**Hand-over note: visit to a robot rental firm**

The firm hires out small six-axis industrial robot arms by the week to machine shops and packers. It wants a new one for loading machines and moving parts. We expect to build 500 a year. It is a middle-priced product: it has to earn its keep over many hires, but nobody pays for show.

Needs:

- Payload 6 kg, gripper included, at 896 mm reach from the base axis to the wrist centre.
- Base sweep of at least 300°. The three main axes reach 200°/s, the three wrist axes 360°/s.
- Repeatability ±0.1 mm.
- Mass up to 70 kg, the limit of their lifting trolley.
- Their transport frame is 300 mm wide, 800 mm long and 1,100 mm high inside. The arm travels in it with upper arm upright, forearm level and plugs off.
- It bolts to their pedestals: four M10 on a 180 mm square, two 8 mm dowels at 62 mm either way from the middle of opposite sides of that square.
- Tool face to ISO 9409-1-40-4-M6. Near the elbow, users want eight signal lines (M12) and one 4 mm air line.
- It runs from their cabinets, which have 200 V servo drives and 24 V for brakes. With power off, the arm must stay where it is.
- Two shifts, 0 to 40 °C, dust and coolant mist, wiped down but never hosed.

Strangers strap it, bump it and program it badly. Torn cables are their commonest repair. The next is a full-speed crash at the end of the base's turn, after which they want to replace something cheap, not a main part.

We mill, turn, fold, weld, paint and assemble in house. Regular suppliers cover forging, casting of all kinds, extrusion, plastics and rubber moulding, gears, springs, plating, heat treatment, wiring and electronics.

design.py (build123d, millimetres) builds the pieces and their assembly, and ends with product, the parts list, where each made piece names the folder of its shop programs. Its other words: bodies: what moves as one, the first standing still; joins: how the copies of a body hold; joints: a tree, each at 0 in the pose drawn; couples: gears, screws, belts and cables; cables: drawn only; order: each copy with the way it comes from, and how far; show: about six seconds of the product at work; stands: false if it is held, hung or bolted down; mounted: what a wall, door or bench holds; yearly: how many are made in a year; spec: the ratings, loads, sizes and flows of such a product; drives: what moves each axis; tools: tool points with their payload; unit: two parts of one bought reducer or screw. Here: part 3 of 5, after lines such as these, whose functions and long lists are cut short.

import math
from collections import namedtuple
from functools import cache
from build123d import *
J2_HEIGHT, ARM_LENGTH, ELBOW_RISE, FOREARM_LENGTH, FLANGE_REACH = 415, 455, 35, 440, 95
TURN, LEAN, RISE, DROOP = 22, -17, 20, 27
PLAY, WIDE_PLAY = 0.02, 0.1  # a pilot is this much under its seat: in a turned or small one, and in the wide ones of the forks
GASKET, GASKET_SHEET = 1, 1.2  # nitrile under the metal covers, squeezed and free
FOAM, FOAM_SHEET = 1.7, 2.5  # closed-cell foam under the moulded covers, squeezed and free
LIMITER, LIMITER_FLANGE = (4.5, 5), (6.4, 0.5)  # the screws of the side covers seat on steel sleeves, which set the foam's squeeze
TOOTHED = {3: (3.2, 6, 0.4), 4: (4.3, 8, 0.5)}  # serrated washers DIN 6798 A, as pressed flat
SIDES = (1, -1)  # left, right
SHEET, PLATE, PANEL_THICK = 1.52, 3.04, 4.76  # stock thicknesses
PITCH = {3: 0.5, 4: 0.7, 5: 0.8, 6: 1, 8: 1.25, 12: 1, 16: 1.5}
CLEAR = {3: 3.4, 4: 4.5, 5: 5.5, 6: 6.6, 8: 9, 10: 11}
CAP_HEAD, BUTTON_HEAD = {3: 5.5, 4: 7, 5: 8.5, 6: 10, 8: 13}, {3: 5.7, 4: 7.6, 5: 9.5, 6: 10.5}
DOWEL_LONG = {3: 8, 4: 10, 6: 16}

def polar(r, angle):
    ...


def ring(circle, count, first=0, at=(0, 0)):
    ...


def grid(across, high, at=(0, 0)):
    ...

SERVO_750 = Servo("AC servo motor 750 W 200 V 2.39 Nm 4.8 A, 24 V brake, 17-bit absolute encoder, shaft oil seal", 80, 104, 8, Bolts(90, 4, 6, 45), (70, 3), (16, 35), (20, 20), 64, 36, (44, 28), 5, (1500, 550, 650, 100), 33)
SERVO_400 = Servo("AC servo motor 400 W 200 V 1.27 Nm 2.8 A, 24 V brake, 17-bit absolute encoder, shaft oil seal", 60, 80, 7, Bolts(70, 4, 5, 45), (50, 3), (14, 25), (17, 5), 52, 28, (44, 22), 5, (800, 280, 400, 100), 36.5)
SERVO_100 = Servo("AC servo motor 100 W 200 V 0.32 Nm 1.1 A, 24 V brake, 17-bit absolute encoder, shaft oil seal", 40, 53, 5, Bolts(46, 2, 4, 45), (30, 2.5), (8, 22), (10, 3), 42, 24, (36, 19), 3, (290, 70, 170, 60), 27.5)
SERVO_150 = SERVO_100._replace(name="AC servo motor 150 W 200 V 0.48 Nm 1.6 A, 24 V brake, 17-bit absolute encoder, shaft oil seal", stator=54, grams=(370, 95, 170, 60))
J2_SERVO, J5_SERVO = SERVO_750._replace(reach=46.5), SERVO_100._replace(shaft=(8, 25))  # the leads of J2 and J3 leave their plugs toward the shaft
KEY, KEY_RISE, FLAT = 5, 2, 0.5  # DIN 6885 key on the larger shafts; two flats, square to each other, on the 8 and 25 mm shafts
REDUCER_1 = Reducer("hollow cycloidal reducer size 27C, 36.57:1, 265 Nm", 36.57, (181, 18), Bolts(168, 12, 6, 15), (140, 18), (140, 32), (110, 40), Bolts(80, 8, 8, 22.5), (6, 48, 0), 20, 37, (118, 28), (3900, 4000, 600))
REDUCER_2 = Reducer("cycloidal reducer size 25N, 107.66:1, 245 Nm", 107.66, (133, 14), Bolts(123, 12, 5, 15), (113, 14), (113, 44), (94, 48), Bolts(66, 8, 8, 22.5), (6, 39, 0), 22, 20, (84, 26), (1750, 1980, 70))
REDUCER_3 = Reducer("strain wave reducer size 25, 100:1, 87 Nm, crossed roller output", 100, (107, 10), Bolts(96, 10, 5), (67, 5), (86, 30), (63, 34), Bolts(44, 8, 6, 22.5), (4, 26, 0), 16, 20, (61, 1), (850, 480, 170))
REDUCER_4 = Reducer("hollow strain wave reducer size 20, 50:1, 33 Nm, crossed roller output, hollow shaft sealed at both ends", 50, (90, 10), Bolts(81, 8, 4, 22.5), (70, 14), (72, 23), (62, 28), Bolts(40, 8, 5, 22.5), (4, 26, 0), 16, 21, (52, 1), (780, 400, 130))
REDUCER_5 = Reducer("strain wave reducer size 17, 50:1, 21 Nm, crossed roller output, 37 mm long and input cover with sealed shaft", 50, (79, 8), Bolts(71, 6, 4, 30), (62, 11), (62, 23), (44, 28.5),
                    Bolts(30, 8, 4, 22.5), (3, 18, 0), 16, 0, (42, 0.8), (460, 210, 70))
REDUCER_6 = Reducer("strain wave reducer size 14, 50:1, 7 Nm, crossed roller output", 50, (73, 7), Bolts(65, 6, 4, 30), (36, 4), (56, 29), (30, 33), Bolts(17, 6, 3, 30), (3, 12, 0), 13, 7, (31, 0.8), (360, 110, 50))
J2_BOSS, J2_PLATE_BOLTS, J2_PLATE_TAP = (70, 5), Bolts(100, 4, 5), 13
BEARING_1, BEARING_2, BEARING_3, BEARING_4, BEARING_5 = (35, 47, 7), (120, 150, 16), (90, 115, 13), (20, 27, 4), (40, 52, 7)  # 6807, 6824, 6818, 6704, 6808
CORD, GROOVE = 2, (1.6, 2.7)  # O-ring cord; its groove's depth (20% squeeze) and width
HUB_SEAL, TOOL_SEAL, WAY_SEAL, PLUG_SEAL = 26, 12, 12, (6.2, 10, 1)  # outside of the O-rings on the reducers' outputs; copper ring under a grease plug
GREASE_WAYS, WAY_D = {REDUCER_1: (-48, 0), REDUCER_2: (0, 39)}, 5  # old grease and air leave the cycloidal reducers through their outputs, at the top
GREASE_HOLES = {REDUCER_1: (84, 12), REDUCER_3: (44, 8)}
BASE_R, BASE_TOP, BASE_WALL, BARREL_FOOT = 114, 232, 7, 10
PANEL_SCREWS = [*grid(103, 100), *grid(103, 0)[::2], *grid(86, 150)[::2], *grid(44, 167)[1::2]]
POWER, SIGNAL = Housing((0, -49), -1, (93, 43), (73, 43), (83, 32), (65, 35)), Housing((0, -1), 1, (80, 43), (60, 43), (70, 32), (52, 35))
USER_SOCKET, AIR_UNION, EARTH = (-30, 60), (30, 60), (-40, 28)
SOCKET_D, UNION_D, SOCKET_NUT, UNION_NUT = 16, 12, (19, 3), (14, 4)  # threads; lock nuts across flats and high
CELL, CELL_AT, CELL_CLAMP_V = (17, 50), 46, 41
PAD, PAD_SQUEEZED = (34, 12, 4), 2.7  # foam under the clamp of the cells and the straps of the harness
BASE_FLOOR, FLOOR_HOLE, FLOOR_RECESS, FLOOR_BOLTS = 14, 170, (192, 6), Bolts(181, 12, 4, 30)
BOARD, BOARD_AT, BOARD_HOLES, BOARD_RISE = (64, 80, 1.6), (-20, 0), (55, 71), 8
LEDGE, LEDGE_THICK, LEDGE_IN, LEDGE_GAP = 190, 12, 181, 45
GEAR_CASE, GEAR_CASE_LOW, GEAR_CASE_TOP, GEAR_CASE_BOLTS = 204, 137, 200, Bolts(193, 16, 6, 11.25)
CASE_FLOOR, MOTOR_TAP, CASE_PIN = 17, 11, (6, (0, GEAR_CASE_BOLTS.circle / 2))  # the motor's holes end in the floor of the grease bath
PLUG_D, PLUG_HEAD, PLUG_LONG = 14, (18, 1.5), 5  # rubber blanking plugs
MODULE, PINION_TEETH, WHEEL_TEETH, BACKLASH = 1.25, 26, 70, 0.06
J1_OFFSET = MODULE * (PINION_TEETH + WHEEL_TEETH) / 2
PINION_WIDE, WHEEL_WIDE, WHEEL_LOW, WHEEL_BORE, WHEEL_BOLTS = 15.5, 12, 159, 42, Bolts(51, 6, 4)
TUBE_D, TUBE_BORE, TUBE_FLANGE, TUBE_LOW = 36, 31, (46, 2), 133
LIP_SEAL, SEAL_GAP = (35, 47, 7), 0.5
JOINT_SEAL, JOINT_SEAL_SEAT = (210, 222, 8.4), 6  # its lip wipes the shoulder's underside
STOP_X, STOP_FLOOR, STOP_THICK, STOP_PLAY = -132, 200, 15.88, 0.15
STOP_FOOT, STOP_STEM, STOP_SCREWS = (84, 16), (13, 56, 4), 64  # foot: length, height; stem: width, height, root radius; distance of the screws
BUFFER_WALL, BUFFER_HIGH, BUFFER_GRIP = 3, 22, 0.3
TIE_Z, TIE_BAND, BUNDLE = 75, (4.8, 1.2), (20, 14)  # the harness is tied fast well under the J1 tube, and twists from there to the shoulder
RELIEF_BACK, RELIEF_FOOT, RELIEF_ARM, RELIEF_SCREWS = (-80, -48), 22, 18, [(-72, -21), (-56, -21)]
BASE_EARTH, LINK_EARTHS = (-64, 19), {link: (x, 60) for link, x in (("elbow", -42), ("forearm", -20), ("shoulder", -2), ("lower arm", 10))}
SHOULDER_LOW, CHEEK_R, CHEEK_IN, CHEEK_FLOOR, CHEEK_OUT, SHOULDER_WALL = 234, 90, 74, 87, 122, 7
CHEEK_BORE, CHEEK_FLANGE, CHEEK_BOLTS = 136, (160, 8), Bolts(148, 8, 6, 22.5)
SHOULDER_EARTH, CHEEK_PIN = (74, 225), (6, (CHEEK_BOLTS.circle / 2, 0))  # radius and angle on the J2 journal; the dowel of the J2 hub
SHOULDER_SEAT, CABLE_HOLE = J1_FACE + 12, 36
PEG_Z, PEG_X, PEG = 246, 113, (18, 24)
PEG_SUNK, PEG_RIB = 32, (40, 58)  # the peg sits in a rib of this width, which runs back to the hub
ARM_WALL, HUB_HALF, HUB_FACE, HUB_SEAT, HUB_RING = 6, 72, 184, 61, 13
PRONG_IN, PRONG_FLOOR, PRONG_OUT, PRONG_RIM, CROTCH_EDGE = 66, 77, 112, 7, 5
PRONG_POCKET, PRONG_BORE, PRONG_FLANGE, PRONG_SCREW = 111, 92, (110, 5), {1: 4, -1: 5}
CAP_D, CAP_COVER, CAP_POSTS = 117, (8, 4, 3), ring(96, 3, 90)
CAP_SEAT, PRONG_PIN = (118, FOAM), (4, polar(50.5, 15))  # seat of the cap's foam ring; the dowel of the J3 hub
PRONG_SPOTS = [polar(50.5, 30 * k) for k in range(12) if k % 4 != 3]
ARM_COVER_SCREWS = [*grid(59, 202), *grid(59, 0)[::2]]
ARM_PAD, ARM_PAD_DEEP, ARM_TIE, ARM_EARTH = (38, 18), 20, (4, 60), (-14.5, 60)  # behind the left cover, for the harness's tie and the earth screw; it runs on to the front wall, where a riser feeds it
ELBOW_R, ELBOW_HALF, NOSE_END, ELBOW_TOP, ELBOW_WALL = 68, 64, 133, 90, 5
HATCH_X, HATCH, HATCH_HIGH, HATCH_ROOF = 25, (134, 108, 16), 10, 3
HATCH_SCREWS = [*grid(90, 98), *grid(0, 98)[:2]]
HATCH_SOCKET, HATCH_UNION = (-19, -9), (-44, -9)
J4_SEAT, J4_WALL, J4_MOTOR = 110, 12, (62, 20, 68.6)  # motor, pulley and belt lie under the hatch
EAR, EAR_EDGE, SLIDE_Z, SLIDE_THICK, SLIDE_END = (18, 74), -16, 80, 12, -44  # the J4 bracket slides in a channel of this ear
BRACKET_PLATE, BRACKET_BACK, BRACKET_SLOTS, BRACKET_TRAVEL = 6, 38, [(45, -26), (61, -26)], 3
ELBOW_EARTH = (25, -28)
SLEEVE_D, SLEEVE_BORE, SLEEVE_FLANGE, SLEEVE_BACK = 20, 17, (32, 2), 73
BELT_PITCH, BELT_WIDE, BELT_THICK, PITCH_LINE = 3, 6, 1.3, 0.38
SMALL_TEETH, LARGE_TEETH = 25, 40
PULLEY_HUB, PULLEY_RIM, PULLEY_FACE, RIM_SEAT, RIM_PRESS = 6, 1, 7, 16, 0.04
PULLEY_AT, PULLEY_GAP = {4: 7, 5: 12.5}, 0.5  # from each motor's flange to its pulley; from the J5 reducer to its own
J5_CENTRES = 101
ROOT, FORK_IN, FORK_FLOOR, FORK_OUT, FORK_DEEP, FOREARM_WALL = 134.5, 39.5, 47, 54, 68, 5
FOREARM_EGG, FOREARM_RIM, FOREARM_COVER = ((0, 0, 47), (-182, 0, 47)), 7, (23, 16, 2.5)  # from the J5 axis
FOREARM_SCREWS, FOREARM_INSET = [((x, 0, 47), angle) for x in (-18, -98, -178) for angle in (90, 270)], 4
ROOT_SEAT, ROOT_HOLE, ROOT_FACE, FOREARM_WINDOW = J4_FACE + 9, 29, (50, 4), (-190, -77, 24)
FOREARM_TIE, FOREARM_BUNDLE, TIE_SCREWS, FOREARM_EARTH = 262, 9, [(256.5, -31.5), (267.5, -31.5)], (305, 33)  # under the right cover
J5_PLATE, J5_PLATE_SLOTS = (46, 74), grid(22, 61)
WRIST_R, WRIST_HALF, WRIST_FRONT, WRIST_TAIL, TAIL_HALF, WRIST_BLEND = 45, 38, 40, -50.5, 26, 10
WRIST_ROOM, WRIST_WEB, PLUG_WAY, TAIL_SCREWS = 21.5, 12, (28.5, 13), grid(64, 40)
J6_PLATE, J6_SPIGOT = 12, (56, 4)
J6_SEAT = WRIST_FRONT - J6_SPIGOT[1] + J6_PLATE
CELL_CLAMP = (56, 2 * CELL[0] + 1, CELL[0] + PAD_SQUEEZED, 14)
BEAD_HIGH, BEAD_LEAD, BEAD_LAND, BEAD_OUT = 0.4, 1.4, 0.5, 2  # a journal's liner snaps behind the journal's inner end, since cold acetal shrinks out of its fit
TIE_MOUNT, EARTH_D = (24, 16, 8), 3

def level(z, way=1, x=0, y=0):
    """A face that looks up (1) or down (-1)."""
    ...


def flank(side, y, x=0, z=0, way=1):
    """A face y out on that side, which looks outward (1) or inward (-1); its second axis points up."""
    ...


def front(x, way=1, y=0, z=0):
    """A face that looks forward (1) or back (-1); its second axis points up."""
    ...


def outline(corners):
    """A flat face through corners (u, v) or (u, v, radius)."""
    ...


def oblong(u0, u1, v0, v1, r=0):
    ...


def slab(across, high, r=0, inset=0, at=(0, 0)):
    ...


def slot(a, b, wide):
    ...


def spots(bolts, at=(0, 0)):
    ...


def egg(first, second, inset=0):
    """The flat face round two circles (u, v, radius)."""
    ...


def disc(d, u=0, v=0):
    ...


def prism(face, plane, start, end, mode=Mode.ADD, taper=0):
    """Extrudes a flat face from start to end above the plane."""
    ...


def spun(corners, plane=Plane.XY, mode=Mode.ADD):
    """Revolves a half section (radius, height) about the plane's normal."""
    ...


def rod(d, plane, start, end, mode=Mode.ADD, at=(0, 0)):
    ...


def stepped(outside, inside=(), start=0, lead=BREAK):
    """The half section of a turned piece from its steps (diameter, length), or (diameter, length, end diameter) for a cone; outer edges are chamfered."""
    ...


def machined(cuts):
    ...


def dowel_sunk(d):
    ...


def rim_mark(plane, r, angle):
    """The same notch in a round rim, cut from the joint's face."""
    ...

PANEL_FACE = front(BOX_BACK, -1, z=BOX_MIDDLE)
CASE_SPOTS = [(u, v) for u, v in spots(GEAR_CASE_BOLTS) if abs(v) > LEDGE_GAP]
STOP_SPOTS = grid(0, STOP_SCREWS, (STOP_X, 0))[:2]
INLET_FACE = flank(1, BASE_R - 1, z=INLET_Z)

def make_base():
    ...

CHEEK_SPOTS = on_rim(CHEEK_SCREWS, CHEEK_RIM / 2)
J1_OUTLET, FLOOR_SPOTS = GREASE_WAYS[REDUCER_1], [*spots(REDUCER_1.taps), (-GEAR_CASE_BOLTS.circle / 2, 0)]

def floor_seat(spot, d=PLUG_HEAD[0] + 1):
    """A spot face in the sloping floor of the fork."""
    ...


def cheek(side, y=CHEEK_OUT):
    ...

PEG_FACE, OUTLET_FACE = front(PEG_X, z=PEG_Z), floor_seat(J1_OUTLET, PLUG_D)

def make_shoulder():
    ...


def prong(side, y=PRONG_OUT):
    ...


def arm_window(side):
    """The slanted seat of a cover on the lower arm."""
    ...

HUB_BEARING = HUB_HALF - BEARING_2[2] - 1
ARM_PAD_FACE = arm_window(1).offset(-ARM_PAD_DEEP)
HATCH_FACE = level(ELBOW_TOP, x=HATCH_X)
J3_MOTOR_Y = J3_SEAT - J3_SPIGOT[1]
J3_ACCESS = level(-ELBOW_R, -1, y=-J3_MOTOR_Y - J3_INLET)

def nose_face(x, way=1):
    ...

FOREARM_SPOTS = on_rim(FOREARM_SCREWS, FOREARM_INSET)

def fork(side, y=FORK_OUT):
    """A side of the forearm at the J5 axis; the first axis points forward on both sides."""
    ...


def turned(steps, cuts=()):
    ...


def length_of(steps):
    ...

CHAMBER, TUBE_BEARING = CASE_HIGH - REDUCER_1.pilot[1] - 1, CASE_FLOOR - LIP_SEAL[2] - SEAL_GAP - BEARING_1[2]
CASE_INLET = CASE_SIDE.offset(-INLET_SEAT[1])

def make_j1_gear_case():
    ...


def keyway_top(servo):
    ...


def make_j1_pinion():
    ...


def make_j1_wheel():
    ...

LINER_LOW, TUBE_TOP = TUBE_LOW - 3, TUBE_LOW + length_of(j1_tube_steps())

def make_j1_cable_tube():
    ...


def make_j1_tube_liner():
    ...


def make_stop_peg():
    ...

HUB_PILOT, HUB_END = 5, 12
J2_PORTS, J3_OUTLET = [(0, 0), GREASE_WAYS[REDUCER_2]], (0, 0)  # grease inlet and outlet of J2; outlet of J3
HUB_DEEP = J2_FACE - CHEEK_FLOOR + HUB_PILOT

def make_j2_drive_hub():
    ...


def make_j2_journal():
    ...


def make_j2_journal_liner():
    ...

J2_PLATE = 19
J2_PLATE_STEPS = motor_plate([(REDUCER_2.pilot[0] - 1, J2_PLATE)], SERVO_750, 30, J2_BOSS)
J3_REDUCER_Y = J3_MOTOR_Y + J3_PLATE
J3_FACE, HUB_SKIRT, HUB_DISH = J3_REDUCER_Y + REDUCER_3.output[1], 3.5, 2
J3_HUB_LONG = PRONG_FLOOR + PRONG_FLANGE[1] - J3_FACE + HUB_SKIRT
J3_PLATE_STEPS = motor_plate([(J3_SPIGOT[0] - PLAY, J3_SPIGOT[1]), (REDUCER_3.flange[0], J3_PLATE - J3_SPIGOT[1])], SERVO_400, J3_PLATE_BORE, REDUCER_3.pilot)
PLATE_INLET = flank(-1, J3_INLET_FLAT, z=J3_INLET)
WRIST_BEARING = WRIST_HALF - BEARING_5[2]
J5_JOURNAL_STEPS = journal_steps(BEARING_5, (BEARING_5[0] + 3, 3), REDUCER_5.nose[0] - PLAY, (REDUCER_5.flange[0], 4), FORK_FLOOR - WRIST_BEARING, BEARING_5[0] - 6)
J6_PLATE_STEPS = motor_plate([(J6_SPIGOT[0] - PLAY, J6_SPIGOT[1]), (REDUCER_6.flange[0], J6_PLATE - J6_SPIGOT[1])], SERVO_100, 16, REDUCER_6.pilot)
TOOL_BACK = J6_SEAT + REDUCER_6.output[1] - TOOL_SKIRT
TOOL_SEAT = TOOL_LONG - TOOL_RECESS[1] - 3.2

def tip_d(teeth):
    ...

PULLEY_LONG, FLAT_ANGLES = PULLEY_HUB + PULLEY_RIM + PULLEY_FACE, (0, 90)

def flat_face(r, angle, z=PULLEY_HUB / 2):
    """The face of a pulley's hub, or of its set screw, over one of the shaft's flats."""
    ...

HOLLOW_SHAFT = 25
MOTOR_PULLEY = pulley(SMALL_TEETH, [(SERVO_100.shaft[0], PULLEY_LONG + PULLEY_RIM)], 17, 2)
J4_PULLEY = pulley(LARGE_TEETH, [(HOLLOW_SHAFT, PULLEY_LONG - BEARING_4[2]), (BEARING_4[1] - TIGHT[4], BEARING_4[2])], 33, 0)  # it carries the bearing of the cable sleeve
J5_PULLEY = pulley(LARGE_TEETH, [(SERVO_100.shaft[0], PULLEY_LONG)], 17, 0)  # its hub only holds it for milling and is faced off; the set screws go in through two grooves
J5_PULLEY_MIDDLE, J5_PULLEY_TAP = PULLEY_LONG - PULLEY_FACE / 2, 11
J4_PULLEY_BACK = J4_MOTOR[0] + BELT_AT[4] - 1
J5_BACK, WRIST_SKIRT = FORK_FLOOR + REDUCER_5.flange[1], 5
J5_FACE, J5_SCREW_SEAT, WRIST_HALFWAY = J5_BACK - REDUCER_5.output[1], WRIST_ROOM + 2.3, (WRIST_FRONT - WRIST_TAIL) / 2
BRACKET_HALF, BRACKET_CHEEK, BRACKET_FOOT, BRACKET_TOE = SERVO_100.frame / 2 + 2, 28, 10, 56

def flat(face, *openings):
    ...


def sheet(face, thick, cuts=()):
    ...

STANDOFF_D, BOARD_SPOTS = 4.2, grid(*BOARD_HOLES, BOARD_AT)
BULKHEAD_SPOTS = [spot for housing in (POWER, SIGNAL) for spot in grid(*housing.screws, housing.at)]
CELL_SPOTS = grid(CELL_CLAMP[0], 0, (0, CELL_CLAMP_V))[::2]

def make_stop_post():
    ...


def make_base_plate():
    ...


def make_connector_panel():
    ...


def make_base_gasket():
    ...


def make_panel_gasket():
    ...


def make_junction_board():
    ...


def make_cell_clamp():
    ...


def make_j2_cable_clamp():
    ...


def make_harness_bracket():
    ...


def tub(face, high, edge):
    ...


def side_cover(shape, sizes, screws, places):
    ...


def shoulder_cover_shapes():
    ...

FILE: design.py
@cache
def forearm_cover_shapes():
    return side_cover(FOREARM_EGG, FOREARM_COVER, FOREARM_SCREWS, FOREARM_SPOTS)


def shell_of(outer, room):
    with BuildPart() as cover:
        add(outer)
        add(room, mode=Mode.SUBTRACT)
    return cover.part


def make_shoulder_cover():
    return shell_of(*shoulder_cover_shapes())

def make_forearm_cover():
    return shell_of(*forearm_cover_shapes())


POST_LONG, POST_FOOT, POST_WALL, POST_FLOOR = PRONG_OUT - PRONG_FLOOR - PRONG_FLANGE[1], 6.2, 1.6, 2.5


def cap_posts():
    """Outside and bore of the hollow posts that reach down to the hub or journal."""
    high, _, wall = CAP_COVER
    r, lean = POST_FOOT / 2, math.tan(math.radians(0.75))
    outside = [(0, -POST_LONG), (r + POST_WALL, -POST_LONG), (r + POST_WALL + (POST_LONG + high) * lean, high - wall + 1), (0, high - wall + 1)]
    bore = [(0, -POST_LONG), (CLEAR[3] / 2, -POST_LONG), (CLEAR[3] / 2, POST_FLOOR - POST_LONG), (r, POST_FLOOR - POST_LONG), (r + (POST_LONG + high) * lean, high), (0, high)]
    return [[Pos(*spot) * Solid.revolve(Plane.XZ * outline(half), 360, Axis.Z) for spot in CAP_POSTS] for half in (outside, bore)]


def cap_shapes():
    high, edge, wall = CAP_COVER
    return tub(disc(CAP_D), high, edge), tub(disc(CAP_D - 2 * wall), high - wall, edge - wall)


def make_elbow_cap():
    posts, holes = cap_posts()
    with BuildPart() as cap:
        add(shell_of(*cap_shapes()))
        add(posts)
        add(holes, mode=Mode.SUBTRACT)
    return cap.part


RUN = 0.06  # clearance between the parts of a unit that turn in each other


def plain_holes(plane, places, d, depth):
    add([plane.location * Pos(*place, -depth) * Solid.make_cylinder(d / 2, depth) for place in places], mode=Mode.SUBTRACT)


def female(places, d, start, end):
    return [{"male": False, "d": d, "pitch": PITCH[d], "from": [*place, start], "to": [*place, end]} for place in places]


def corner_relief(servo):
    return polar(servo.bolts.circle / 2, 45)[0] - CAP_HEAD[servo.bolts.size] / 2 - 0.4


def servo_section(servo):
    """The square frame, relieved at its corners for the screws' heads."""
    half, relief = servo.frame / 2, corner_relief(servo)
    quarter = [(half, relief, 1), (relief, relief, CAP_HEAD[servo.bolts.size] / 3), (relief, half, 1)]
    return outline([c for a, b, order in ((1, 1, 1), (-1, 1, -1), (-1, -1, 1), (1, -1, -1)) for c in [(a * u, b * v, r) for u, v, r in quarter][::order]])


def small(servo):
    return servo.frame == SERVO_100.frame


def plug_box(servo, encoder):
    """Corners of the keyed plug for power and brake, or for the encoder."""
    back, reach = -servo.stator - servo.brake, servo.reach
    if small(servo):
        return ((14, -9, back - 16), (reach, -1, back - 4)) if encoder else ((19, 1, back + 4), (reach, 9, back + 16))
    return ((14, -13, back - 16), (reach, -3, back - 2)) if encoder else ((23.5, 3, back - 14), (reach, 13, back))


def plug(servo, encoder):
    (x0, y0, z0), (x1, y1, z1) = plug_box(servo, encoder)
    prism(oblong(x0, x1, y0, y1, 1), Plane.XY, z0, z1)


def make_stator(servo):
    core, rear = servo.frame * 0.45, servo.shaft[0] + RUN
    with BuildPart() as stator:
        prism(slab(servo.frame, servo.frame), Plane.XY, 0, -servo.flange)
        rod(servo.corner, Plane.XY, 0, -servo.flange, Mode.INTERSECT)
        prism(servo_section(servo), Plane.XY, -servo.flange, -servo.stator)
        spun(stepped([(servo.pilot[0] - PLAY, servo.pilot[1] + 2)], start=-2))
        plain_holes(Plane.XY, spots(servo.bolts), CLEAR[servo.bolts.size], servo.flange)
        spun(stepped([(rear, 6), (core + 0.8, servo.stator - 14), (servo.collar[0] + RUN, 12)], start=-servo.stator, lead=0), mode=Mode.SUBTRACT)
    return stator.part


def end_tap(servo):
    return 2.5 * servo.end_screw


def flats(d, start, end):
    for angle in FLAT_ANGLES:
        prism(oblong(d / 2 - FLAT, d, -d, d).rotate(Axis.Z, angle), Plane.XY, start, end, Mode.SUBTRACT)


def make_rotor(servo):
    (d, long), core = servo.shaft, servo.frame * 0.45
    steps = [(0.55 * servo.encoder[0], 2), (6, 6), (d - PLAY / 2, servo.brake / 2 - 2), (0.6 * servo.frame, 4), (d - PLAY / 2, servo.brake / 2 + 4 + RUN),
             (core, servo.stator - 14 - 2 * RUN), (servo.collar[0], 8 + RUN + servo.collar[1]), (d - PLAY / 2, long - servo.collar[1])]
    with BuildPart() as rotor:
        spun(stepped(steps, start=-servo.stator - servo.brake - 8))
        if small(servo):
            flats(d, servo.collar[1] + 1, long)
        else:
            prism(oblong(0, d / 2 + KEY_RISE, (PLAY - KEY) / 2, (KEY - PLAY) / 2), Plane.XY, servo.collar[1] + 1, long - 1)
        plain_holes(level(long), [(0, 0)], servo.end_screw, end_tap(servo))
    return rotor.part


def make_brake(servo):
    back, bore = -servo.stator - servo.brake, servo.shaft[0] + 1
    with BuildPart() as brake:
        prism(servo_section(servo), Plane.XY, -servo.stator, back)
        plug(servo, False)
        spun(stepped([(bore, servo.brake / 2 - 2.2), (0.6 * servo.frame + 1, 4.4), (bore, servo.brake / 2 - 2.2)], start=back, lead=0), mode=Mode.SUBTRACT)
    return brake.part


def make_encoder(servo):
    (d, long), face = servo.encoder, -servo.stator - servo.brake
    with BuildPart() as encoder:
        spun(stepped([(d, long)], start=face - long, lead=1))
        plug(servo, True)
        rod(0.55 * d + 2, Plane.XY, face, face - 10, Mode.SUBTRACT)
    return encoder.part


REAR_WALL = 5
# Inputs: hub diameter, its ends, and whether the reducer carries it in a bearing of its own
INPUTS = {REDUCER_1: (60, WHEEL_LOW + WHEEL_WIDE - GEAR_CASE_TOP, 19, True), REDUCER_4: (HOLLOW_SHAFT - PLAY / 2, J4_PULLEY_BACK + BEARING_4[2] + 0.5 - J4_SEAT, 27, True),
          REDUCER_5: (SERVO_100.shaft[0] - PLAY / 2, -REDUCER_5.pilot[1] - PULLEY_GAP - PULLEY_FACE, 9.5, True), REDUCER_2: (26, -13, 5, False), REDUCER_3: (22, -17, 6, False), REDUCER_6: (14, -7, 13, False)}


def make_reducer_case(reducer):
    hub, _, _, carried = INPUTS[reducer]
    (pilot, behind), (nose_d, nose_end), (output, face) = reducer.pilot, reducer.nose, reducer.output
    boss, race = [(J2_BOSS[0] - PLAY, J2_BOSS[1])] * (reducer is REDUCER_2), face - reducer.disc + 2
    back = behind + sum(length for _, length in boss)
    wall = [(hub + RUN, 1.5), (hub + 5 + RUN, 2), (hub + RUN, 1.5)] if carried else [(hub + 1, REAR_WALL + back - behind)]
    inside = [*wall, (reducer.cup[0] + 0.6, race + behind - REAR_WALL), (max(output, reducer.cup[0]) + 5 + RUN, 6), (output + RUN, nose_end - race - 6)]
    with BuildPart() as case:
        spun(stepped([*boss, (pilot - PLAY, behind), reducer.flange, (nose_d - PLAY, nose_end - reducer.flange[1])], inside, -back))
        plain_holes(level(reducer.flange[1]), spots(reducer.bolts), CLEAR[reducer.bolts.size], reducer.flange[1])
        if boss:
            plain_holes(level(-behind, -1), spots(J2_PLATE_BOLTS), J2_PLATE_BOLTS.size, J2_PLATE_TAP)
        if reducer in GREASE_HOLES:
            circle, d = GREASE_HOLES[reducer]
            plain_holes(level(-behind, -1), ring(circle, 6), d, REAR_WALL)
        if reducer is REDUCER_6:
            machined([rim_mark(level(nose_end), nose_d / 2, 0)])
    return case.part


def output_tap(reducer):
    return reducer.disc - 3.5


def make_reducer_output(reducer):
    """The flexspline or crank carrier, with the inner race of the output bearing."""
    (output, face), (cup, wall), start = reducer.output, reducer.cup, REAR_WALL + 0.5 - reducer.pilot[1]
    floor, (hub, _, end, _) = face - reducer.disc, INPUTS[reducer]
    with BuildPart() as carrier:
        spun(stepped([(cup, floor + 2 + RUN - start), (max(output, cup) + 5, 6 - 2 * RUN), (output - PLAY, reducer.disc - 8 + RUN)],
                     [(cup - 2 * wall, floor - start), (hub + RUN if end > floor else reducer.centre, reducer.disc)], start, 0.3))
        plain_holes(level(face), spots(reducer.taps), reducer.taps.size, output_tap(reducer))
        plain_holes(level(face), [polar(*reducer.dowel[1:])], reducer.dowel[0], dowel_sunk(reducer.dowel[0]))
        if reducer in GREASE_WAYS:
            plain_holes(level(face), [GREASE_WAYS[reducer]], WAY_D, face - start)
    return carrier.part


def make_reducer_input(reducer, servo=None):
    """The wave generator or centre gear; on a motor's shaft it has that shaft's bore."""
    hub, start, end, carried = INPUTS[reducer]
    cam_start = REAR_WALL + 0.7 - reducer.pilot[1]
    with BuildPart() as cam:
        spun(stepped([(hub, end - start)], start=start))
        rod(reducer.cup[0] - 2 * reducer.cup[1] - 0.2, Plane.XY, cam_start, min(cam_start + 8, end - 0.5))
        if reducer is REDUCER_3:
            circle, d = GREASE_HOLES[reducer]
            plain_holes(level(end), ring(circle, 6), d, end - cam_start)
        if carried:
            rod(hub + 5, Plane.XY, 1.5 + RUN - reducer.pilot[1], 3.5 - RUN - reducer.pilot[1])
        if reducer is REDUCER_1:
            spun(stepped([(WHEEL_BORE - PLAY, WHEEL_WIDE + 1)], start=start - WHEEL_WIDE + 1))
            plain_holes(level(start, -1), spots(WHEEL_BOLTS), WHEEL_BOLTS.size, 10)
        elif carried:
            flats(hub, start, min(start + 14, -reducer.pilot[1] - PULLEY_GAP))
        if carried and reducer.centre:
            rod(reducer.centre, Plane.XY, start - WHEEL_WIDE, end, Mode.SUBTRACT)
        if servo:
            d = servo.shaft[0]
            with BuildSketch() as bore:
                Circle(d / 2)
                if small(servo):
                    add(oblong(d / 2 - FLAT + PLAY, d, -d, d), mode=Mode.SUBTRACT)
                else:
                    add(oblong(0, keyway_top(servo), -KEY / 2, KEY / 2))
            prism(bore.face(), Plane.XY, start, end - 3, Mode.SUBTRACT)
            rod(CLEAR[servo.end_screw], Plane.XY, start, end, Mode.SUBTRACT)
    return cam.part


def make_dowel(d):
    return turned(([(d, DOWEL_LONG[d])], (), 0, 0.1 * d))


def make_bearing_ring(size, outer):
    bore, outside, wide = size
    land, crown = bore + 0.3 * (outside - bore), bore + 0.6 * (outside - bore)
    track = lambda gap: [(land + gap, 0.3 * wide - gap / 2), (crown + gap, 0.4 * wide + gap), (land + gap, 0.3 * wide - gap / 2)]
    return turned(([(outside, wide)], track(RUN), 0, 0.3) if outer else (track(0), [(bore, wide)], 0, 0.3))


def make_o_ring(middle):
    """middle: the diameter on which the cord's centre lies when fitted."""
    with BuildPart() as o_ring:
        Torus(middle / 2, CORD / 2)
    return o_ring.part


def make_lip_seal():
    bore, outside, wide = LIP_SEAL
    with BuildPart() as seal:
        spun([(bore / 2 + 1, 0), (outside / 2 + 0.05, 0), (outside / 2 + 0.05, wide), (outside / 2 - 1.5, wide), (outside / 2 - 1.5, 1.5), (bore / 2 + 2, 1.5), (bore / 2 + 2, wide - 1), (bore / 2 - 0.2, wide - 2)])
    return seal.part


def make_joint_seal():
    inner, outer, high = JOINT_SEAL[0] / 2, JOINT_SEAL[1] / 2 + 0.1, JOINT_SEAL[2]
    with BuildPart() as seal:
        spun([(inner, 0), (outer, 0), (outer, 3.5), (inner + 2.5, 3.5), (outer + 0.4, high - 0.8), (outer - 0.3, high), (inner, 3.5)])
    return seal.part


def make_stop_buffer():
    stem = STOP_THICK, STOP_STEM[0]
    return sheet(flat(slab(*stem, 0, -BUFFER_WALL), slab(*stem, 0, BUFFER_GRIP / 2)), BUFFER_HIGH)


def make_belt(centres):  # the back of the belt, without its teeth
    ends = (0, 0, tip_d(SMALL_TEETH) / 2), (centres, 0, tip_d(LARGE_TEETH) / 2)
    return sheet(flat(egg(*ends, -BELT_THICK), egg(*ends)), BELT_WIDE)


def hexagon(across):
    return outline(ring(across / math.cos(math.pi / 6), 6))


def hex_socket(size, top, depth):
    across = {3: 2.5, 4: 3, 5: 4, 6: 5, 8: 6}[size] if isinstance(size, int) else size
    prism(hexagon(across), Plane.XY, top, top - depth, Mode.SUBTRACT)


@cache
def make_screw(standard, d, long):
    tip = min(0.12 * d, 0.6)
    shank = [(0, -long), (d / 2 - tip, -long), (d / 2, tip - long), (d / 2, 0)]
    with BuildPart() as screw:
        if standard == "ISO4762":
            spun([*shank, (CAP_HEAD[d] / 2, 0), (CAP_HEAD[d] / 2, 0.9 * d), (0.45 * CAP_HEAD[d], d), (0, d)])
            hex_socket(d, d, 0.55 * d)
        elif standard == "ISO7380":
            spun([*shank, (BUTTON_HEAD[d] / 2, 0), (BUTTON_HEAD[d] / 2, 0.08 * d), (0.45 * BUTTON_HEAD[d], 0.22 * d), (0.39 * d, 0.55 * d), (0, 0.55 * d)])
            hex_socket(d / 2 + 0.5, 0.55 * d, 0.3 * d)
        else:
            spun([*shank, (0, 0)])
            hex_socket(d / 2, 0, 0.5 * d)
    return screw.part


BULKHEAD_FLANGE, BULKHEAD_HIGH, INSERT_DEEP, FITTING_THREAD, TERMINAL = 4, 29, 16, 9, (8, 0.8, 13)  # terminal: ring, thickness, reach of its barrel


def make_bulkhead(size):
    """Housing with its insert, hood collar and locking lever."""
    (long, wide), pivot, grip = size.body, (0, 16), (size.lever * 26, 35)
    with BuildPart() as housing:
        prism(slab(*size.flange, 4), Plane.XY, 0, BULKHEAD_FLANGE)
        prism(slab(long, wide, 5), Plane.XY, BULKHEAD_FLANGE, BULKHEAD_HIGH)
        prism(slab(long - 6, wide - 6, 3), Plane.XY, BULKHEAD_HIGH, 14, Mode.SUBTRACT)
        prism(slab(long - 16, wide - 16, 2), Plane.XY, -INSERT_DEEP, 22)
        plain_holes(level(22), [((long - 24) / 7 * (k - 3.5), 7 * (j - 1)) for k in range(8) for j in range(3)], 2, 6)
        rod(7, front(0), -long / 2, long / 2, at=grip)
        for side in SIDES:
            prism(slot(pivot, grip, 8), front(0), side * long / 2, side * (long / 2 + 1.2))
            rod(5, front(0), side * long / 2, side * (long / 2 + 4), at=pivot)
        plain_holes(level(BULKHEAD_FLANGE), grid(*size.screws), CLEAR[4], BULKHEAD_FLANGE)
    return housing.part


def make_fitting(d, barrel_d, high, bore):
    """A socket or air union that a lock nut holds in a panel."""
    with BuildPart() as fitting:
        prism(hexagon(d + 3), Plane.XY, 0, 4)
        spun(stepped([(d, FITTING_THREAD + 1), (barrel_d, high - 1)], start=-FITTING_THREAD))
        rod(bore, Plane.XY, high, 5, Mode.SUBTRACT)
        if bore < 5:
            rod(bore - 1.5, Plane.XY, 5, -FITTING_THREAD, Mode.SUBTRACT)
    return fitting.part


def make_lock_nut(d, across, high):
    return sheet(flat(hexagon(across), disc(d)), high)


def make_insert_nut():
    """ISO 10511, M4."""
    with BuildPart() as nut:
        add(make_lock_nut(4, 7, 3.2))
        spun([(2, 3.2), (3.3, 3.2), (3.3, 4.5), (2.8, 5), (2, 5)])
    return nut.part


def make_toothed_washer(d):  # without its teeth
    bore, outside, thick = TOOTHED[d]
    return sheet(flat(disc(outside), disc(bore)), thick)


def make_limiter():
    return turned(([LIMITER, LIMITER_FLANGE], [(3.2, LIMITER[1] + LIMITER_FLANGE[1])], 0, 0.25))


def make_terminal():
    outside, thick, reach = TERMINAL
    with BuildPart() as terminal:
        prism(flat(egg((0, 0, outside / 2), (reach - 4, 0, 1.5)), disc(4.3)), Plane.XY, 0, thick)
        rod(4, front(0, z=2.2), reach - 7, reach)
    return terminal.part


def make_tie(face):
    """A cable tie drawn tight round an outline, without its head"""
    wide, thick = TIE_BAND
    with BuildSketch() as band:
        add(face)
        offset(amount=thick)
        add(face, mode=Mode.SUBTRACT)
    with BuildPart() as loop:
        prism(band.face(), Plane.XY, -wide / 2, wide / 2)
    return loop.part


def round_motor(servo, crest):
    """The outline round a motor and the leads that lie on its -Y side; crest: corners (x, height above the motor)."""
    half, relief = servo.frame / 2, corner_relief(servo)
    right = [(half, -relief), (half, relief), (relief, half)]
    return outline([(u, -half - high) for u, high in crest] + right + [(-u, v) for u, v in right[::-1]])


MOUNT_SEAT, MOUNT_BRIDGE = 2.5, 1.5


def make_tie_mount():
    """A saddle whose tie passes over the head of its screw."""
    long, wide, high = TIE_MOUNT
    with BuildPart() as mount:
        prism(slab(long, wide, 2), Plane.XY, 0, high)
        prism(slab(long, TIE_BAND[0] + 0.6), level(high - MOUNT_BRIDGE), 0, -TIE_BAND[1] - 0.4, Mode.SUBTRACT)
        rod(BUTTON_HEAD[4] + 1, Plane.XY, MOUNT_SEAT, high, Mode.SUBTRACT)
        rod(CLEAR[4], Plane.XY, 0, high, Mode.SUBTRACT)
    return mount.part


def make_hole_plug(d, head, rib):
    """Its head lies on z = 0; rib: how far its hollow shank stands proud of the hole."""
    return turned(([(d + 2 * rib, PLUG_LONG), head], [(d - 3, PLUG_LONG), (0, head[1])], -PLUG_LONG))


# ================================================================ where everything stands
BASE = Rot(0, 0, -90)
SHOULDER = BASE * Rot(0, 0, TURN)
ARM = SHOULDER * Pos(0, 0, J2_HEIGHT) * Rot(0, LEAN, 0)
J3_ANGLE = -LEAN - RISE
ELBOW = ARM * Pos(0, 0, ARM_LENGTH) * Rot(0, J3_ANGLE, 0)
FOREARM = ELBOW * Pos(0, 0, ELBOW_RISE)
WRIST = FOREARM * Pos(FOREARM_LENGTH, 0, 0) * Rot(0, DROOP, 0)


def on(link, plane, turn=0):
    return link * plane.location * Rot(0, 0, turn)


def up(height):
    return Pos(0, 0, height)


# Z runs along each motor's shaft, and from each reducer's flange toward its output.
MOTOR = {1: on(BASE, level(GEAR_CASE_LOW, x=J1_OFFSET), 180), 2: on(ARM, flank(-1, HUB_SEAT - REDUCER_2.pilot[1] - J2_PLATE), 180), 3: on(ELBOW, flank(-1, J3_MOTOR_Y), 180),
         4: on(ELBOW, front(J4_MOTOR[0], 1, *J4_MOTOR[1:]), 90), 5: on(FOREARM, flank(1, FORK_FLOOR, FOREARM_LENGTH - J5_CENTRES)), 6: on(WRIST, front(J6_SEAT - J6_PLATE), 180)}
CASE = {1: on(BASE, level(GEAR_CASE_TOP)), 2: on(ARM, flank(-1, HUB_SEAT)), 3: on(ELBOW, flank(-1, J3_REDUCER_Y)),
        4: on(ELBOW, nose_face(J4_SEAT)), 5: on(FOREARM, flank(1, J5_BACK, FOREARM_LENGTH, way=-1)), 6: on(WRIST, front(J6_SEAT))}
OUTPUT = {**CASE, 1: on(SHOULDER, level(GEAR_CASE_TOP)), 2: on(SHOULDER, cheek(-1, HUB_SEAT)), 3: on(ARM, prong(-1, J3_REDUCER_Y)), 5: on(WRIST, flank(1, J5_BACK, way=-1))}
INPUT = {n: CASE[n] * Rot(0, 0, turn) for n, turn in {1: 180 / WHEEL_TEETH, 2: 180, 3: 180, 4: -90, 5: -90, 6: 180}.items()}
SERVO = dict(enumerate((SERVO_750, J2_SERVO, SERVO_400, SERVO_150, J5_SERVO, SERVO_100), 1))
REDUCER = dict(enumerate((REDUCER_1, REDUCER_2, REDUCER_3, REDUCER_4, REDUCER_5, REDUCER_6), 1))
AXES = range(1, 7)

PANEL_AT = on(BASE, PANEL_FACE) * up(GASKET)
PLATE_AT = BASE * up(FLOOR_RECESS[1] - GASKET - SHEET)
WHEEL_AT = INPUT[1] * up(WHEEL_LOW - GEAR_CASE_TOP)
PINION_AT = MOTOR[1] * up(SERVO_750.collar[1])
J2_HUB_AT, J3_HUB_AT = on(SHOULDER, cheek(-1, CHEEK_FLOOR - HUB_PILOT)), on(ARM, prong(-1, J3_FACE - HUB_SKIRT))
HATCH_AT, TOOL_AT = on(ELBOW, HATCH_FACE) * up(GASKET), on(WRIST, front(TOOL_BACK))
SQUEEZE, FOAM_SQUEEZE = up((GASKET - GASKET_SHEET) / 2), up((FOAM - FOAM_SHEET) / 2)
INSIDE = Rot(180, 0, 0)
J4_PULLEY_AT, J5_PULLEY_AT = on(ELBOW, nose_face(J4_PULLEY_BACK + PULLEY_LONG)) * INSIDE, INPUT[5] * up(-REDUCER_5.pilot[1] - PULLEY_GAP - PULLEY_LONG)
J4_CENTRES = math.hypot(J4_MOTOR[1], J4_MOTOR[2] - ELBOW_RISE)
END_WASHER = (20, 2)
J2_CLAMP_SPOTS = spots(CHEEK_BOLTS)[5:7]
J2_JOURNAL_FACE = on(SHOULDER, cheek(1, CHEEK_FLOOR + CHEEK_FLANGE[1]))
CELL_CLAMP_AT, J2_CLAMP_AT = PANEL_AT * Pos(0, CELL_CLAMP_V) * INSIDE, J2_JOURNAL_FACE * Pos(0, J2_CLAMP_SPOTS[0][1])
TIE_MOUNT_AT, WRIST_CAP_AT = on(ARM, ARM_PAD_FACE) * Pos(*ARM_TIE), on(WRIST, front(WRIST_TAIL, -1))
# Inlet and outlet of J1, of J2 and of J3; both are open while the grease goes in
GREASE_PLUGS = [on(BASE * up(GEAR_CASE_LOW), CASE_INLET), on(SHOULDER, OUTLET_FACE), *[J2_HUB_AT * Pos(*port, HUB_DEEP + HUB_END) for port in J2_PORTS],
                on(on(ELBOW, flank(-1, J3_MOTOR_Y)), PLATE_INLET), J3_HUB_AT * Pos(*J3_OUTLET, J3_HUB_LONG - HUB_DISH)]
ACCESS_PLUGS = [on(BASE, INLET_FACE), on(SHOULDER, floor_seat(FLOOR_SPOTS[-1])), on(ELBOW, J3_ACCESS)]
# One ring terminal for each end of an earth lead, by the link that carries it
EARTHS = {"panel": [PANEL_AT * Pos(*EARTH) * INSIDE * Rot(0, 0, 90)],
          "base": [BASE * Pos(*spot, GEAR_CASE_LOW) * INSIDE * Rot(0, 0, 180 if spot is BASE_EARTH else 90) for spot in (BASE_EARTH, *LINK_EARTHS.values())],
          "shoulder": [J2_JOURNAL_FACE * Pos(*polar(*SHOULDER_EARTH))], "lower arm": [on(ARM, ARM_PAD_FACE) * Pos(*ARM_EARTH) * Rot(0, 0, -90)],
          "elbow": [ELBOW * Pos(*ELBOW_EARTH, ELBOW_TOP) * Rot(0, 0, 90)], "forearm": [on(FOREARM, flank(-1, FORK_FLOOR, *FOREARM_EARTH), -90)]}
TERMINALS = [(body, place) for body, places in EARTHS.items() for place in places]
# The harness lies on a pad on the J2 motor and on the J3 motor, and is strapped there
J2_STRAP, J3_STRAP, J6_LEAD_TIE = -72, -36, -46  # along each motor's shaft
PADS = [("base", CELL_CLAMP_AT * up(CELL_CLAMP[2] - PAD[2])), ("lower arm", on(MOTOR[2], flank(-1, SERVO_750.frame / 2, z=J2_STRAP))), ("elbow", on(MOTOR[3], flank(-1, SERVO_400.frame / 2, z=J3_STRAP)))]
Tie = namedtuple("Tie", "body holds place face")
TIES = {
    "Cable tie": Tie("base", "Harness bracket", BASE * up(TIE_Z), oblong(-BUNDLE[0] / 2, BUNDLE[0] / 2, -BUNDLE[1] / 2 - PLATE, BUNDLE[1] / 2 + EARTH_D)),
    "J2 strap": Tie("lower arm", "J2 brake", MOTOR[2] * up(J2_STRAP), round_motor(SERVO_750, [(-17, 9.6), (-9.5, 10.6), (15.5, 11.6)])),
    "Arm tie": Tie("lower arm", "Tie mount", on(TIE_MOUNT_AT, flank(-1, 0, z=TIE_MOUNT[2])), oblong(-TIE_MOUNT[0] / 2 - 0.5, TIE_MOUNT[0] / 2 + 0.5, -MOUNT_BRIDGE, 9)),
    "J3 strap": Tie("elbow", "J3 stator", MOTOR[3] * up(J3_STRAP), round_motor(SERVO_400, [(-17, 6.5), (-8, 10.7), (6, 10.7), (17, 7.5)])),
    "Forearm tie": Tie("forearm", "Forearm bracket", on(FOREARM, front(FOREARM_TIE)), oblong(-FOREARM_BUNDLE / 2, FOREARM_BUNDLE / 2, -FOREARM_BUNDLE / 2 - PLATE, FOREARM_BUNDLE / 2 + 2)),
    "J6 lead tie": Tie("wrist", "J6 brake", MOTOR[6] * up(J6_LEAD_TIE) * Rot(0, 0, 90), round_motor(SERVO_100, [(-7, 5.4), (7, 5.4)]))}
SOCKETS, UNIONS = ([(PANEL_AT * Pos(*low), PANEL_THICK), (HATCH_AT * Pos(*high, HATCH_HIGH - HATCH_ROOF), HATCH_ROOF)] for low, high in ((USER_SOCKET, HATCH_SOCKET), (AIR_UNION, HATCH_UNION)))
# O-rings that keep the grease in: the face that each lies on, and its outside diameter
FACE_SEALS = {
    **{f"J{n} motor seal": (MOTOR[n] * up(SERVO[n].pilot[1]), SERVO[n].pilot[0]) for n in (1, 2, 3, 6)},
    **{f"J{n} output seal": (OUTPUT[n] * up(REDUCER[n].output[1]), d) for n, d in {1: TUBE_FLANGE[0], 2: HUB_SEAL, 3: HUB_SEAL, 4: SLEEVE_FLANGE[0], 6: TOOL_SEAL}.items()},
    **{f"J{n} O-ring": (MOTOR[n] * up(length_of(steps) - steps[1][-1][1]), steps[1][-1][0]) for n, steps in {2: J2_PLATE_STEPS, 3: J3_PLATE_STEPS, 6: J6_PLATE_STEPS}.items()},
    **{f"J{n} outlet seal": (OUTPUT[n] * Pos(*GREASE_WAYS[REDUCER[n]], REDUCER[n].output[1]), WAY_SEAL) for n in (1, 2)}}
# The dowels that clock the gear case and the two hubs: the face that each stands in, and the casting
PINS = {"Gear case dowel": (BASE * up(LEDGE), CASE_PIN, "Base"), "J2 hub dowel": (on(SHOULDER, cheek(-1, CHEEK_FLOOR)), CHEEK_PIN, "Shoulder"),
        "J3 hub dowel": (on(ARM, prong(-1, PRONG_FLOOR)), PRONG_PIN, "Lower arm")}


def each(place, places, height=0):
    return [place * Pos(*spot, height) for spot in places]


def behind(n):
    """The heads of the screws through a motor's flange."""
    return [place * INSIDE for place in each(MOTOR[n], spots(SERVO[n].bolts), -SERVO[n].flange)]


def through_flange(n):
    return each(CASE[n], spots(REDUCER[n].bolts), REDUCER[n].flange[1])


def clamping(place, places, clamped):
    return [place * Pos(*spot, SHEET * (spot in clamped)) for spot in places]


def both(make):
    return [place for side in SIDES for place in make(side)]


def set_screws(place, steps, long, z=PULLEY_HUB / 2):
    return [on(place, flat_face(steps[0][1][0][0] / 2 - FLAT + long, angle, z)) for angle in FLAT_ANGLES]


def earthed(body):
    return [place * up(TERMINAL[1] + TOOTHED[4][2]) for place in EARTHS[body]]


LIMITERS = {"Shoulder limiter": ("shoulder", both(lambda side: each(on(SHOULDER, cheek(side)), CHEEK_SPOTS))),
            "Forearm limiter": ("forearm", both(lambda side: each(on(FOREARM, fork(side)), FOREARM_SPOTS)))}


def on_limiters(name):
    return [place * up(LIMITER[1] + LIMITER_FLANGE[1]) for place in LIMITERS[name][1]]


def plugged(*ports):
    return [GREASE_PLUGS[k] * up(PLUG_SEAL[2]) for k in ports]


# In aluminium, cap screws are tightened to 1 Nm (M3), 2.5 (M4), 7 (M5), 10 (M6) and 25 (M8) at most.
# Cap screws are of class 12.9. Set screws and the screws of drives, links and stops go in with medium threadlocker,
# and the outer rings of the support bearings with retaining compound, which no join names
Screws = namedtuple("Screws", "body standard size long places")
CAP, BUTTON, GRUB = "ISO4762", "ISO7380", "ISO4026"
SCREWS = {
    "Base plate screw": Screws("base", BUTTON, 4, 10, each(PLATE_AT * INSIDE, spots(FLOOR_BOLTS), TOOTHED[4][2])),
    "Board screw": Screws("base", CAP, 3, 6, each(PLATE_AT, BOARD_SPOTS, BOARD_RISE + BOARD[2])),

    "Panel screw": Screws("base", BUTTON, 4, 12, each(PANEL_AT, PANEL_SCREWS, PANEL_THICK)),
    "Bulkhead screw": Screws("base", CAP, 4, 8, each(PANEL_AT, BULKHEAD_SPOTS, PANEL_THICK + BULKHEAD_FLANGE)),
    "Panel earth screw": Screws("base", CAP, 4, 12, each(PANEL_AT, [EARTH], PANEL_THICK)),
    "Base earth screw": Screws("base", CAP, 4, 8, earthed("base")),
    "Harness bracket screw": Screws("base", CAP, 4, 10, [place * INSIDE for place in each(BASE, RELIEF_SCREWS, GEAR_CASE_LOW - PLATE)]),
    "Cell clamp screw": Screws("base", BUTTON, 4, 6, [place * INSIDE for place in each(PANEL_AT, CELL_SPOTS, -SHEET)]),
    "Gear case screw": Screws("base", CAP, 6, 20, each(BASE, CASE_SPOTS, GEAR_CASE_TOP)),
    "Stop screw": Screws("base", CAP, 8, 30, each(BASE, STOP_SPOTS, STOP_FLOOR + STOP_FOOT[1])),
    "J1 grease plug": Screws("base", BUTTON, 6, 8, plugged(0)),
    "J1 reducer screw": Screws("base", CAP, 6, 30, through_flange(1)),
    "J1 motor screw": Screws("base", CAP, 6, 16, behind(1)),
    "J1 wheel screw": Screws("J1 input", CAP, 4, 20, each(WHEEL_AT * INSIDE, spots(WHEEL_BOLTS))),
    "J1 shaft screw": Screws("J1 rotor", CAP, 5, 12, [PINION_AT * up(PINION_WIDE + END_WASHER[1])]),
    "Shoulder screw": Screws("shoulder", CAP, 8, 25, each(SHOULDER, spots(REDUCER_1.taps), SHOULDER_SEAT)),
    "J1 outlet plug": Screws("shoulder", BUTTON, 6, 8, plugged(1)),
    "Peg screw": Screws("shoulder", CAP, 8, 70, [on(SHOULDER, PEG_FACE.offset(PEG[1]))]),
    "J2 hub screw": Screws("shoulder", CAP, 6, 20, each(on(SHOULDER, cheek(-1, CHEEK_FLOOR)), spots(CHEEK_BOLTS), CHEEK_FLANGE[1])),
    "J2 output screw": Screws("shoulder", CAP, 8, 25, each(J2_HUB_AT, spots(REDUCER_2.taps), HUB_DEEP + HUB_END)),
    "J2 grease plug": Screws("shoulder", BUTTON, 6, 8, plugged(2, 3)),
    "J2 journal screw": Screws("shoulder", CAP, 6, 20, clamping(J2_JOURNAL_FACE, spots(CHEEK_BOLTS), J2_CLAMP_SPOTS)),
    "Shoulder earth screw": Screws("shoulder", CAP, 4, 6, earthed("shoulder")),
    "Shoulder cover screw": Screws("shoulder", CAP, 3, 10, on_limiters("Shoulder limiter")),
    "J2 reducer screw": Screws("lower arm", CAP, 5, 25, through_flange(2)),
    "J2 plate screw": Screws("lower arm", CAP, 5, 30, each(MOTOR[2] * INSIDE, spots(J2_PLATE_BOLTS))),
    "J2 motor screw": Screws("lower arm", CAP, 6, 16, behind(2)),
    "J2 shaft screw": Screws("J2 rotor", CAP, 5, 12, [INPUT[2] * up(INPUTS[REDUCER_2][2])]),
    "J3 hub screw": Screws("lower arm", CAP, PRONG_SCREW[-1], 16, each(on(ARM, prong(-1, PRONG_FLOOR)), PRONG_SPOTS, PRONG_FLANGE[1])),
    "J3 output screw": Screws("lower arm", CAP, 6, 25, each(J3_HUB_AT, spots(REDUCER_3.taps), J3_HUB_LONG - HUB_DISH)),
    "J3 outlet plug": Screws("lower arm", BUTTON, 6, 8, plugged(5)),
    "J3 grease plug": Screws("elbow", BUTTON, 6, 8, plugged(4)),
    "J3 journal screw": Screws("lower arm", CAP, PRONG_SCREW[1], 12, each(on(ARM, prong(1, PRONG_FLOOR)), PRONG_SPOTS, PRONG_FLANGE[1])),
    "Tie mount screw": Screws("lower arm", BUTTON, 4, 8, [TIE_MOUNT_AT * up(MOUNT_SEAT)]),
    "Arm earth screw": Screws("lower arm", CAP, 4, 8, earthed("lower arm")),
    "Elbow cap screw": Screws("lower arm", CAP, 3, 6, both(lambda side: each(on(ARM, prong(side)), CAP_POSTS, POST_FLOOR - POST_LONG))),
    "Arm cover screw": Screws("lower arm", BUTTON, 4, 10, both(lambda side: each(on(ARM, arm_window(side)), ARM_COVER_SCREWS, GASKET + PLATE + TOOTHED[4][2]))),
    "J3 reducer screw": Screws("elbow", CAP, 5, 35, through_flange(3)),
    "J3 motor screw": Screws("elbow", CAP, 5, 16, behind(3)),
    "J3 shaft screw": Screws("J3 rotor", CAP, 5, 12, [INPUT[3] * up(INPUTS[REDUCER_3][2])]),
    "J4 reducer screw": Screws("elbow", CAP, 4, 20, through_flange(4)),
    "J4 motor screw": Screws("elbow", CAP, 4, 12, behind(4)),
    "J4 bracket screw": Screws("elbow", BUTTON, 5, 20, each(ELBOW, BRACKET_SLOTS, SLIDE_Z + BRACKET_FOOT)),
    "Elbow earth screw": Screws("elbow", CAP, 4, 8, earthed("elbow")),
    "J4 motor set screw": Screws("J4 rotor", GRUB, 3, 5, set_screws(MOTOR[4] * up(PULLEY_AT[4]), MOTOR_PULLEY, 5)),
    "J4 input set screw": Screws("J4 input", GRUB, 3, 4, set_screws(J4_PULLEY_AT, J4_PULLEY, 4)),
    "Elbow cover screw": Screws("elbow", BUTTON, 3, 16, each(HATCH_AT, HATCH_SCREWS, HATCH_HIGH + TOOTHED[3][2])),
    "Forearm screw": Screws("forearm", CAP, 5, 20, each(on(FOREARM, front(ROOT_SEAT)), spots(REDUCER_4.taps))),
    "J5 reducer screw": Screws("forearm", CAP, 4, 14, each(CASE[5] * INSIDE, spots(REDUCER_5.bolts))),
    "J5 journal screw": Screws("forearm", CAP, 4, 10, each(on(FOREARM, fork(-1, WRIST_BEARING)), spots(REDUCER_5.bolts), length_of(J5_JOURNAL_STEPS))),
    "J5 motor screw": Screws("forearm", CAP, 4, 14, behind(5)),
    "J5 plate screw": Screws("forearm", CAP, 4, 10, each(MOTOR[5], J5_PLATE_SLOTS, PLATE)),
    "J5 motor set screw": Screws("J5 rotor", GRUB, 3, 5, set_screws(MOTOR[5] * up(PULLEY_AT[5]), MOTOR_PULLEY, 5)),
    "J5 input set screw": Screws("J5 input", GRUB, 3, 5, set_screws(J5_PULLEY_AT, J5_PULLEY, 5, J5_PULLEY_MIDDLE)),
    "Forearm bracket screw": Screws("forearm", CAP, 4, 8, each(on(FOREARM, flank(-1, FORK_FLOOR)), TIE_SCREWS, PLATE)),
    "Forearm earth screw": Screws("forearm", CAP, 4, 8, earthed("forearm")),
    "Forearm cover screw": Screws("forearm", CAP, 3, 10, on_limiters("Forearm limiter")),
    "J5 output screw": Screws("wrist", BUTTON, 4, 10, each(on(WRIST, flank(1, J5_SCREW_SEAT, way=-1)), spots(REDUCER_5.taps))),
    "Wrist cap screw": Screws("wrist", BUTTON, 3, 8, each(WRIST_CAP_AT, TAIL_SCREWS, GASKET + SHEET + TOOTHED[3][2])),
    "J6 reducer screw": Screws("wrist", CAP, 4, 25, through_flange(6)),
    "J6 motor screw": Screws("wrist", CAP, 4, 12, behind(6)),
    "J6 shaft screw": Screws("J6 rotor", CAP, 3, 8, [INPUT[6] * up(INPUTS[REDUCER_6][2])]),
    "Flange screw": Screws("flange", CAP, 3, 12, each(TOOL_AT, spots(REDUCER_6.taps), TOOL_SEAT))}


BONDING = ["Base earth screw", "Shoulder earth screw", "Arm earth screw", "Elbow earth screw", "Forearm earth screw", "Arm cover screw", "Elbow cover screw", "Wrist cap screw", "Base plate screw"]


def washers(d):
    return [(name, place * up(-TOOTHED[d][2])) for name in BONDING if SCREWS[name].size == d for place in SCREWS[name].places]


def screws(name):
    return [place * make_screw(*SCREWS[name][1:4]) for place in SCREWS[name].places]


def dowel(n):
    d = REDUCER[n].dowel[0]
    return OUTPUT[n] * Pos(*polar(*REDUCER[n].dowel[1:]), REDUCER[n].output[1] - dowel_sunk(d)) * make_dowel(d)


def pin(name):
    face, (d, spot), _ = PINS[name]
    return face * Pos(*spot, -DOWEL_LONG[d] / 2) * make_dowel(d)


def tie(name):
    return TIES[name].place * make_tie(TIES[name].face)


def face_seal(name):
    floor, outside = FACE_SEALS[name]
    return floor * up(GROOVE[0] / 2) * make_o_ring(outside - CORD)


def copies(piece, places):
    return [place * piece for place in places]


if __name__ == "__main__":
    stator, rotor, brake, encoder = ({servo: make(servo) for servo in set(SERVO.values())} for make in (make_stator, make_rotor, make_brake, make_encoder))
    belted = [MOTOR[n] * up(at) for n, at in PULLEY_AT.items()]
    assembly = Compound(children=[
        BASE * make_base(),  # Base-1
        PLATE_AT * make_base_plate(),  # Base plate-1
        PLATE_AT * up(SHEET) * SQUEEZE * make_base_gasket(),  # Base gasket-1
        *copies(turned(([(STANDOFF_D, BOARD_RISE)], [(3, BOARD_RISE)], 0, 0)), each(PLATE_AT, BOARD_SPOTS)),  # Board standoff
        PLATE_AT * Pos(*BOARD_AT, BOARD_RISE) * make_junction_board(),  # Junction board-1
        on(BASE, PANEL_FACE) * SQUEEZE * make_panel_gasket(),  # Panel gasket-1
        PANEL_AT * make_connector_panel(),  # Connector panel-1
        PANEL_AT * Pos(*POWER.at, PANEL_THICK) * make_bulkhead(POWER),  # Power connector-1
        PANEL_AT * Pos(*SIGNAL.at, PANEL_THICK) * make_bulkhead(SIGNAL),  # Signal connector-1
        *copies(make_fitting(SOCKET_D, 14, 13, 8.2), [place * up(wall) for place, wall in SOCKETS]),  # User socket
        *copies(make_lock_nut(SOCKET_D, *SOCKET_NUT), [place * INSIDE for place, _ in SOCKETS]),  # Socket nut
        *copies(make_fitting(UNION_D, 11, 16, 4), [place * up(wall) for place, wall in UNIONS]),  # Air union
        *copies(make_lock_nut(UNION_D, *UNION_NUT), [place * INSIDE for place, _ in UNIONS]),  # Union nut
        *copies(make_terminal(), [place for _, place in TERMINALS]),  # Earth terminal
        *copies(make_toothed_washer(4), [place for _, place in washers(4)]),  # Toothed washer M4
        *copies(make_toothed_washer(3), [place for _, place in washers(3)]),  # Toothed washer M3
        EARTHS["panel"][0] * up(TERMINAL[1]) * make_insert_nut(),  # Earth nut-1
        *copies(turned(([CELL],)), [PANEL_AT * Pos(side * CELL[0] / 2, CELL_AT - CELL[1] / 2, -CELL[0] / 2) * Rot(-90, 0, 0) for side in SIDES]),  # Encoder cell
        CELL_CLAMP_AT * make_cell_clamp(),  # Cell clamp-1
        *copies(sheet(slab(*PAD[:2]), PAD[2]), [place for _, place in PADS]),  # Foam pad
        on(BASE, front(STOP_X - STOP_THICK / 2, z=STOP_FLOOR)) * make_stop_post(),  # Stop post-1
        BASE * Pos(STOP_X, 0, STOP_FLOOR + STOP_STEM[1] - BUFFER_HIGH) * make_stop_buffer(),  # Stop buffer-1
        BASE * up(BASE_TOP - JOINT_SEAL_SEAT) * make_joint_seal(),  # J1 joint seal-1
        *copies(make_hole_plug(PLUG_D, PLUG_HEAD, 0.2), ACCESS_PLUGS),  # Access plug
        on(BASE, flank(-1, BUNDLE[1] / 2, z=GEAR_CASE_LOW)) * make_harness_bracket(),  # Harness bracket-1
        *copies(sheet(flat(disc(PLUG_SEAL[1]), disc(PLUG_SEAL[0])), PLUG_SEAL[2]), GREASE_PLUGS),  # Plug seal
        BASE * up(GEAR_CASE_LOW) * make_j1_gear_case(),  # J1 gear case-1
        BASE * up(GEAR_CASE_LOW + CASE_FLOOR - LIP_SEAL[2]) * make_lip_seal(),  # J1 lip seal-1
        BASE * up(GEAR_CASE_LOW + TUBE_BEARING) * make_bearing_ring(BEARING_1, True),  # J1 bearing outer-1
        SHOULDER * up(GEAR_CASE_LOW + TUBE_BEARING) * make_bearing_ring(BEARING_1, False),  # J1 bearing inner-1
        CASE[1] * up(-GROOVE[1] / 2) * make_o_ring(REDUCER_1.pilot[0] + GROOVE[0]),  # J1 O-ring-1
        WHEEL_AT * make_j1_wheel(),  # J1 wheel-1
        PINION_AT * make_j1_pinion(),  # J1 pinion-1
        PINION_AT * up(PINION_WIDE) * turned(([END_WASHER], [(CLEAR[5], END_WASHER[1])])),  # Pinion washer-1
        SHOULDER * up(TUBE_LOW) * make_j1_cable_tube(),  # J1 cable tube-1
        SHOULDER * up(LINER_LOW) * make_j1_tube_liner(),  # J1 tube liner-1
        SHOULDER * make_shoulder(),  # Shoulder-1
        *copies(make_hole_plug(PLUG_D, PLUG_HEAD, 0.2), [on(SHOULDER, floor_seat(spot)) for spot in FLOOR_SPOTS[:-1]]),  # Floor plug
        on(SHOULDER, PEG_FACE.offset(-PEG_SUNK)) * make_stop_peg(),  # Stop peg-1
        J2_HUB_AT * make_j2_drive_hub(),  # J2 drive hub-1
        on(SHOULDER, cheek(1, HUB_BEARING)) * make_j2_journal(),  # J2 journal-1
        on(SHOULDER, cheek(1, HUB_BEARING - BEAD_OUT)) * make_j2_journal_liner(),  # J2 journal liner-1
        on(SHOULDER, cheek(1, HUB_BEARING)) * make_bearing_ring(BEARING_2, False),  # J2 bearing inner-1
        on(ARM, flank(1, HUB_BEARING)) * make_bearing_ring(BEARING_2, True),  # J2 bearing outer-1
        J2_CLAMP_AT * make_j2_cable_clamp(),  # J2 cable clamp-1
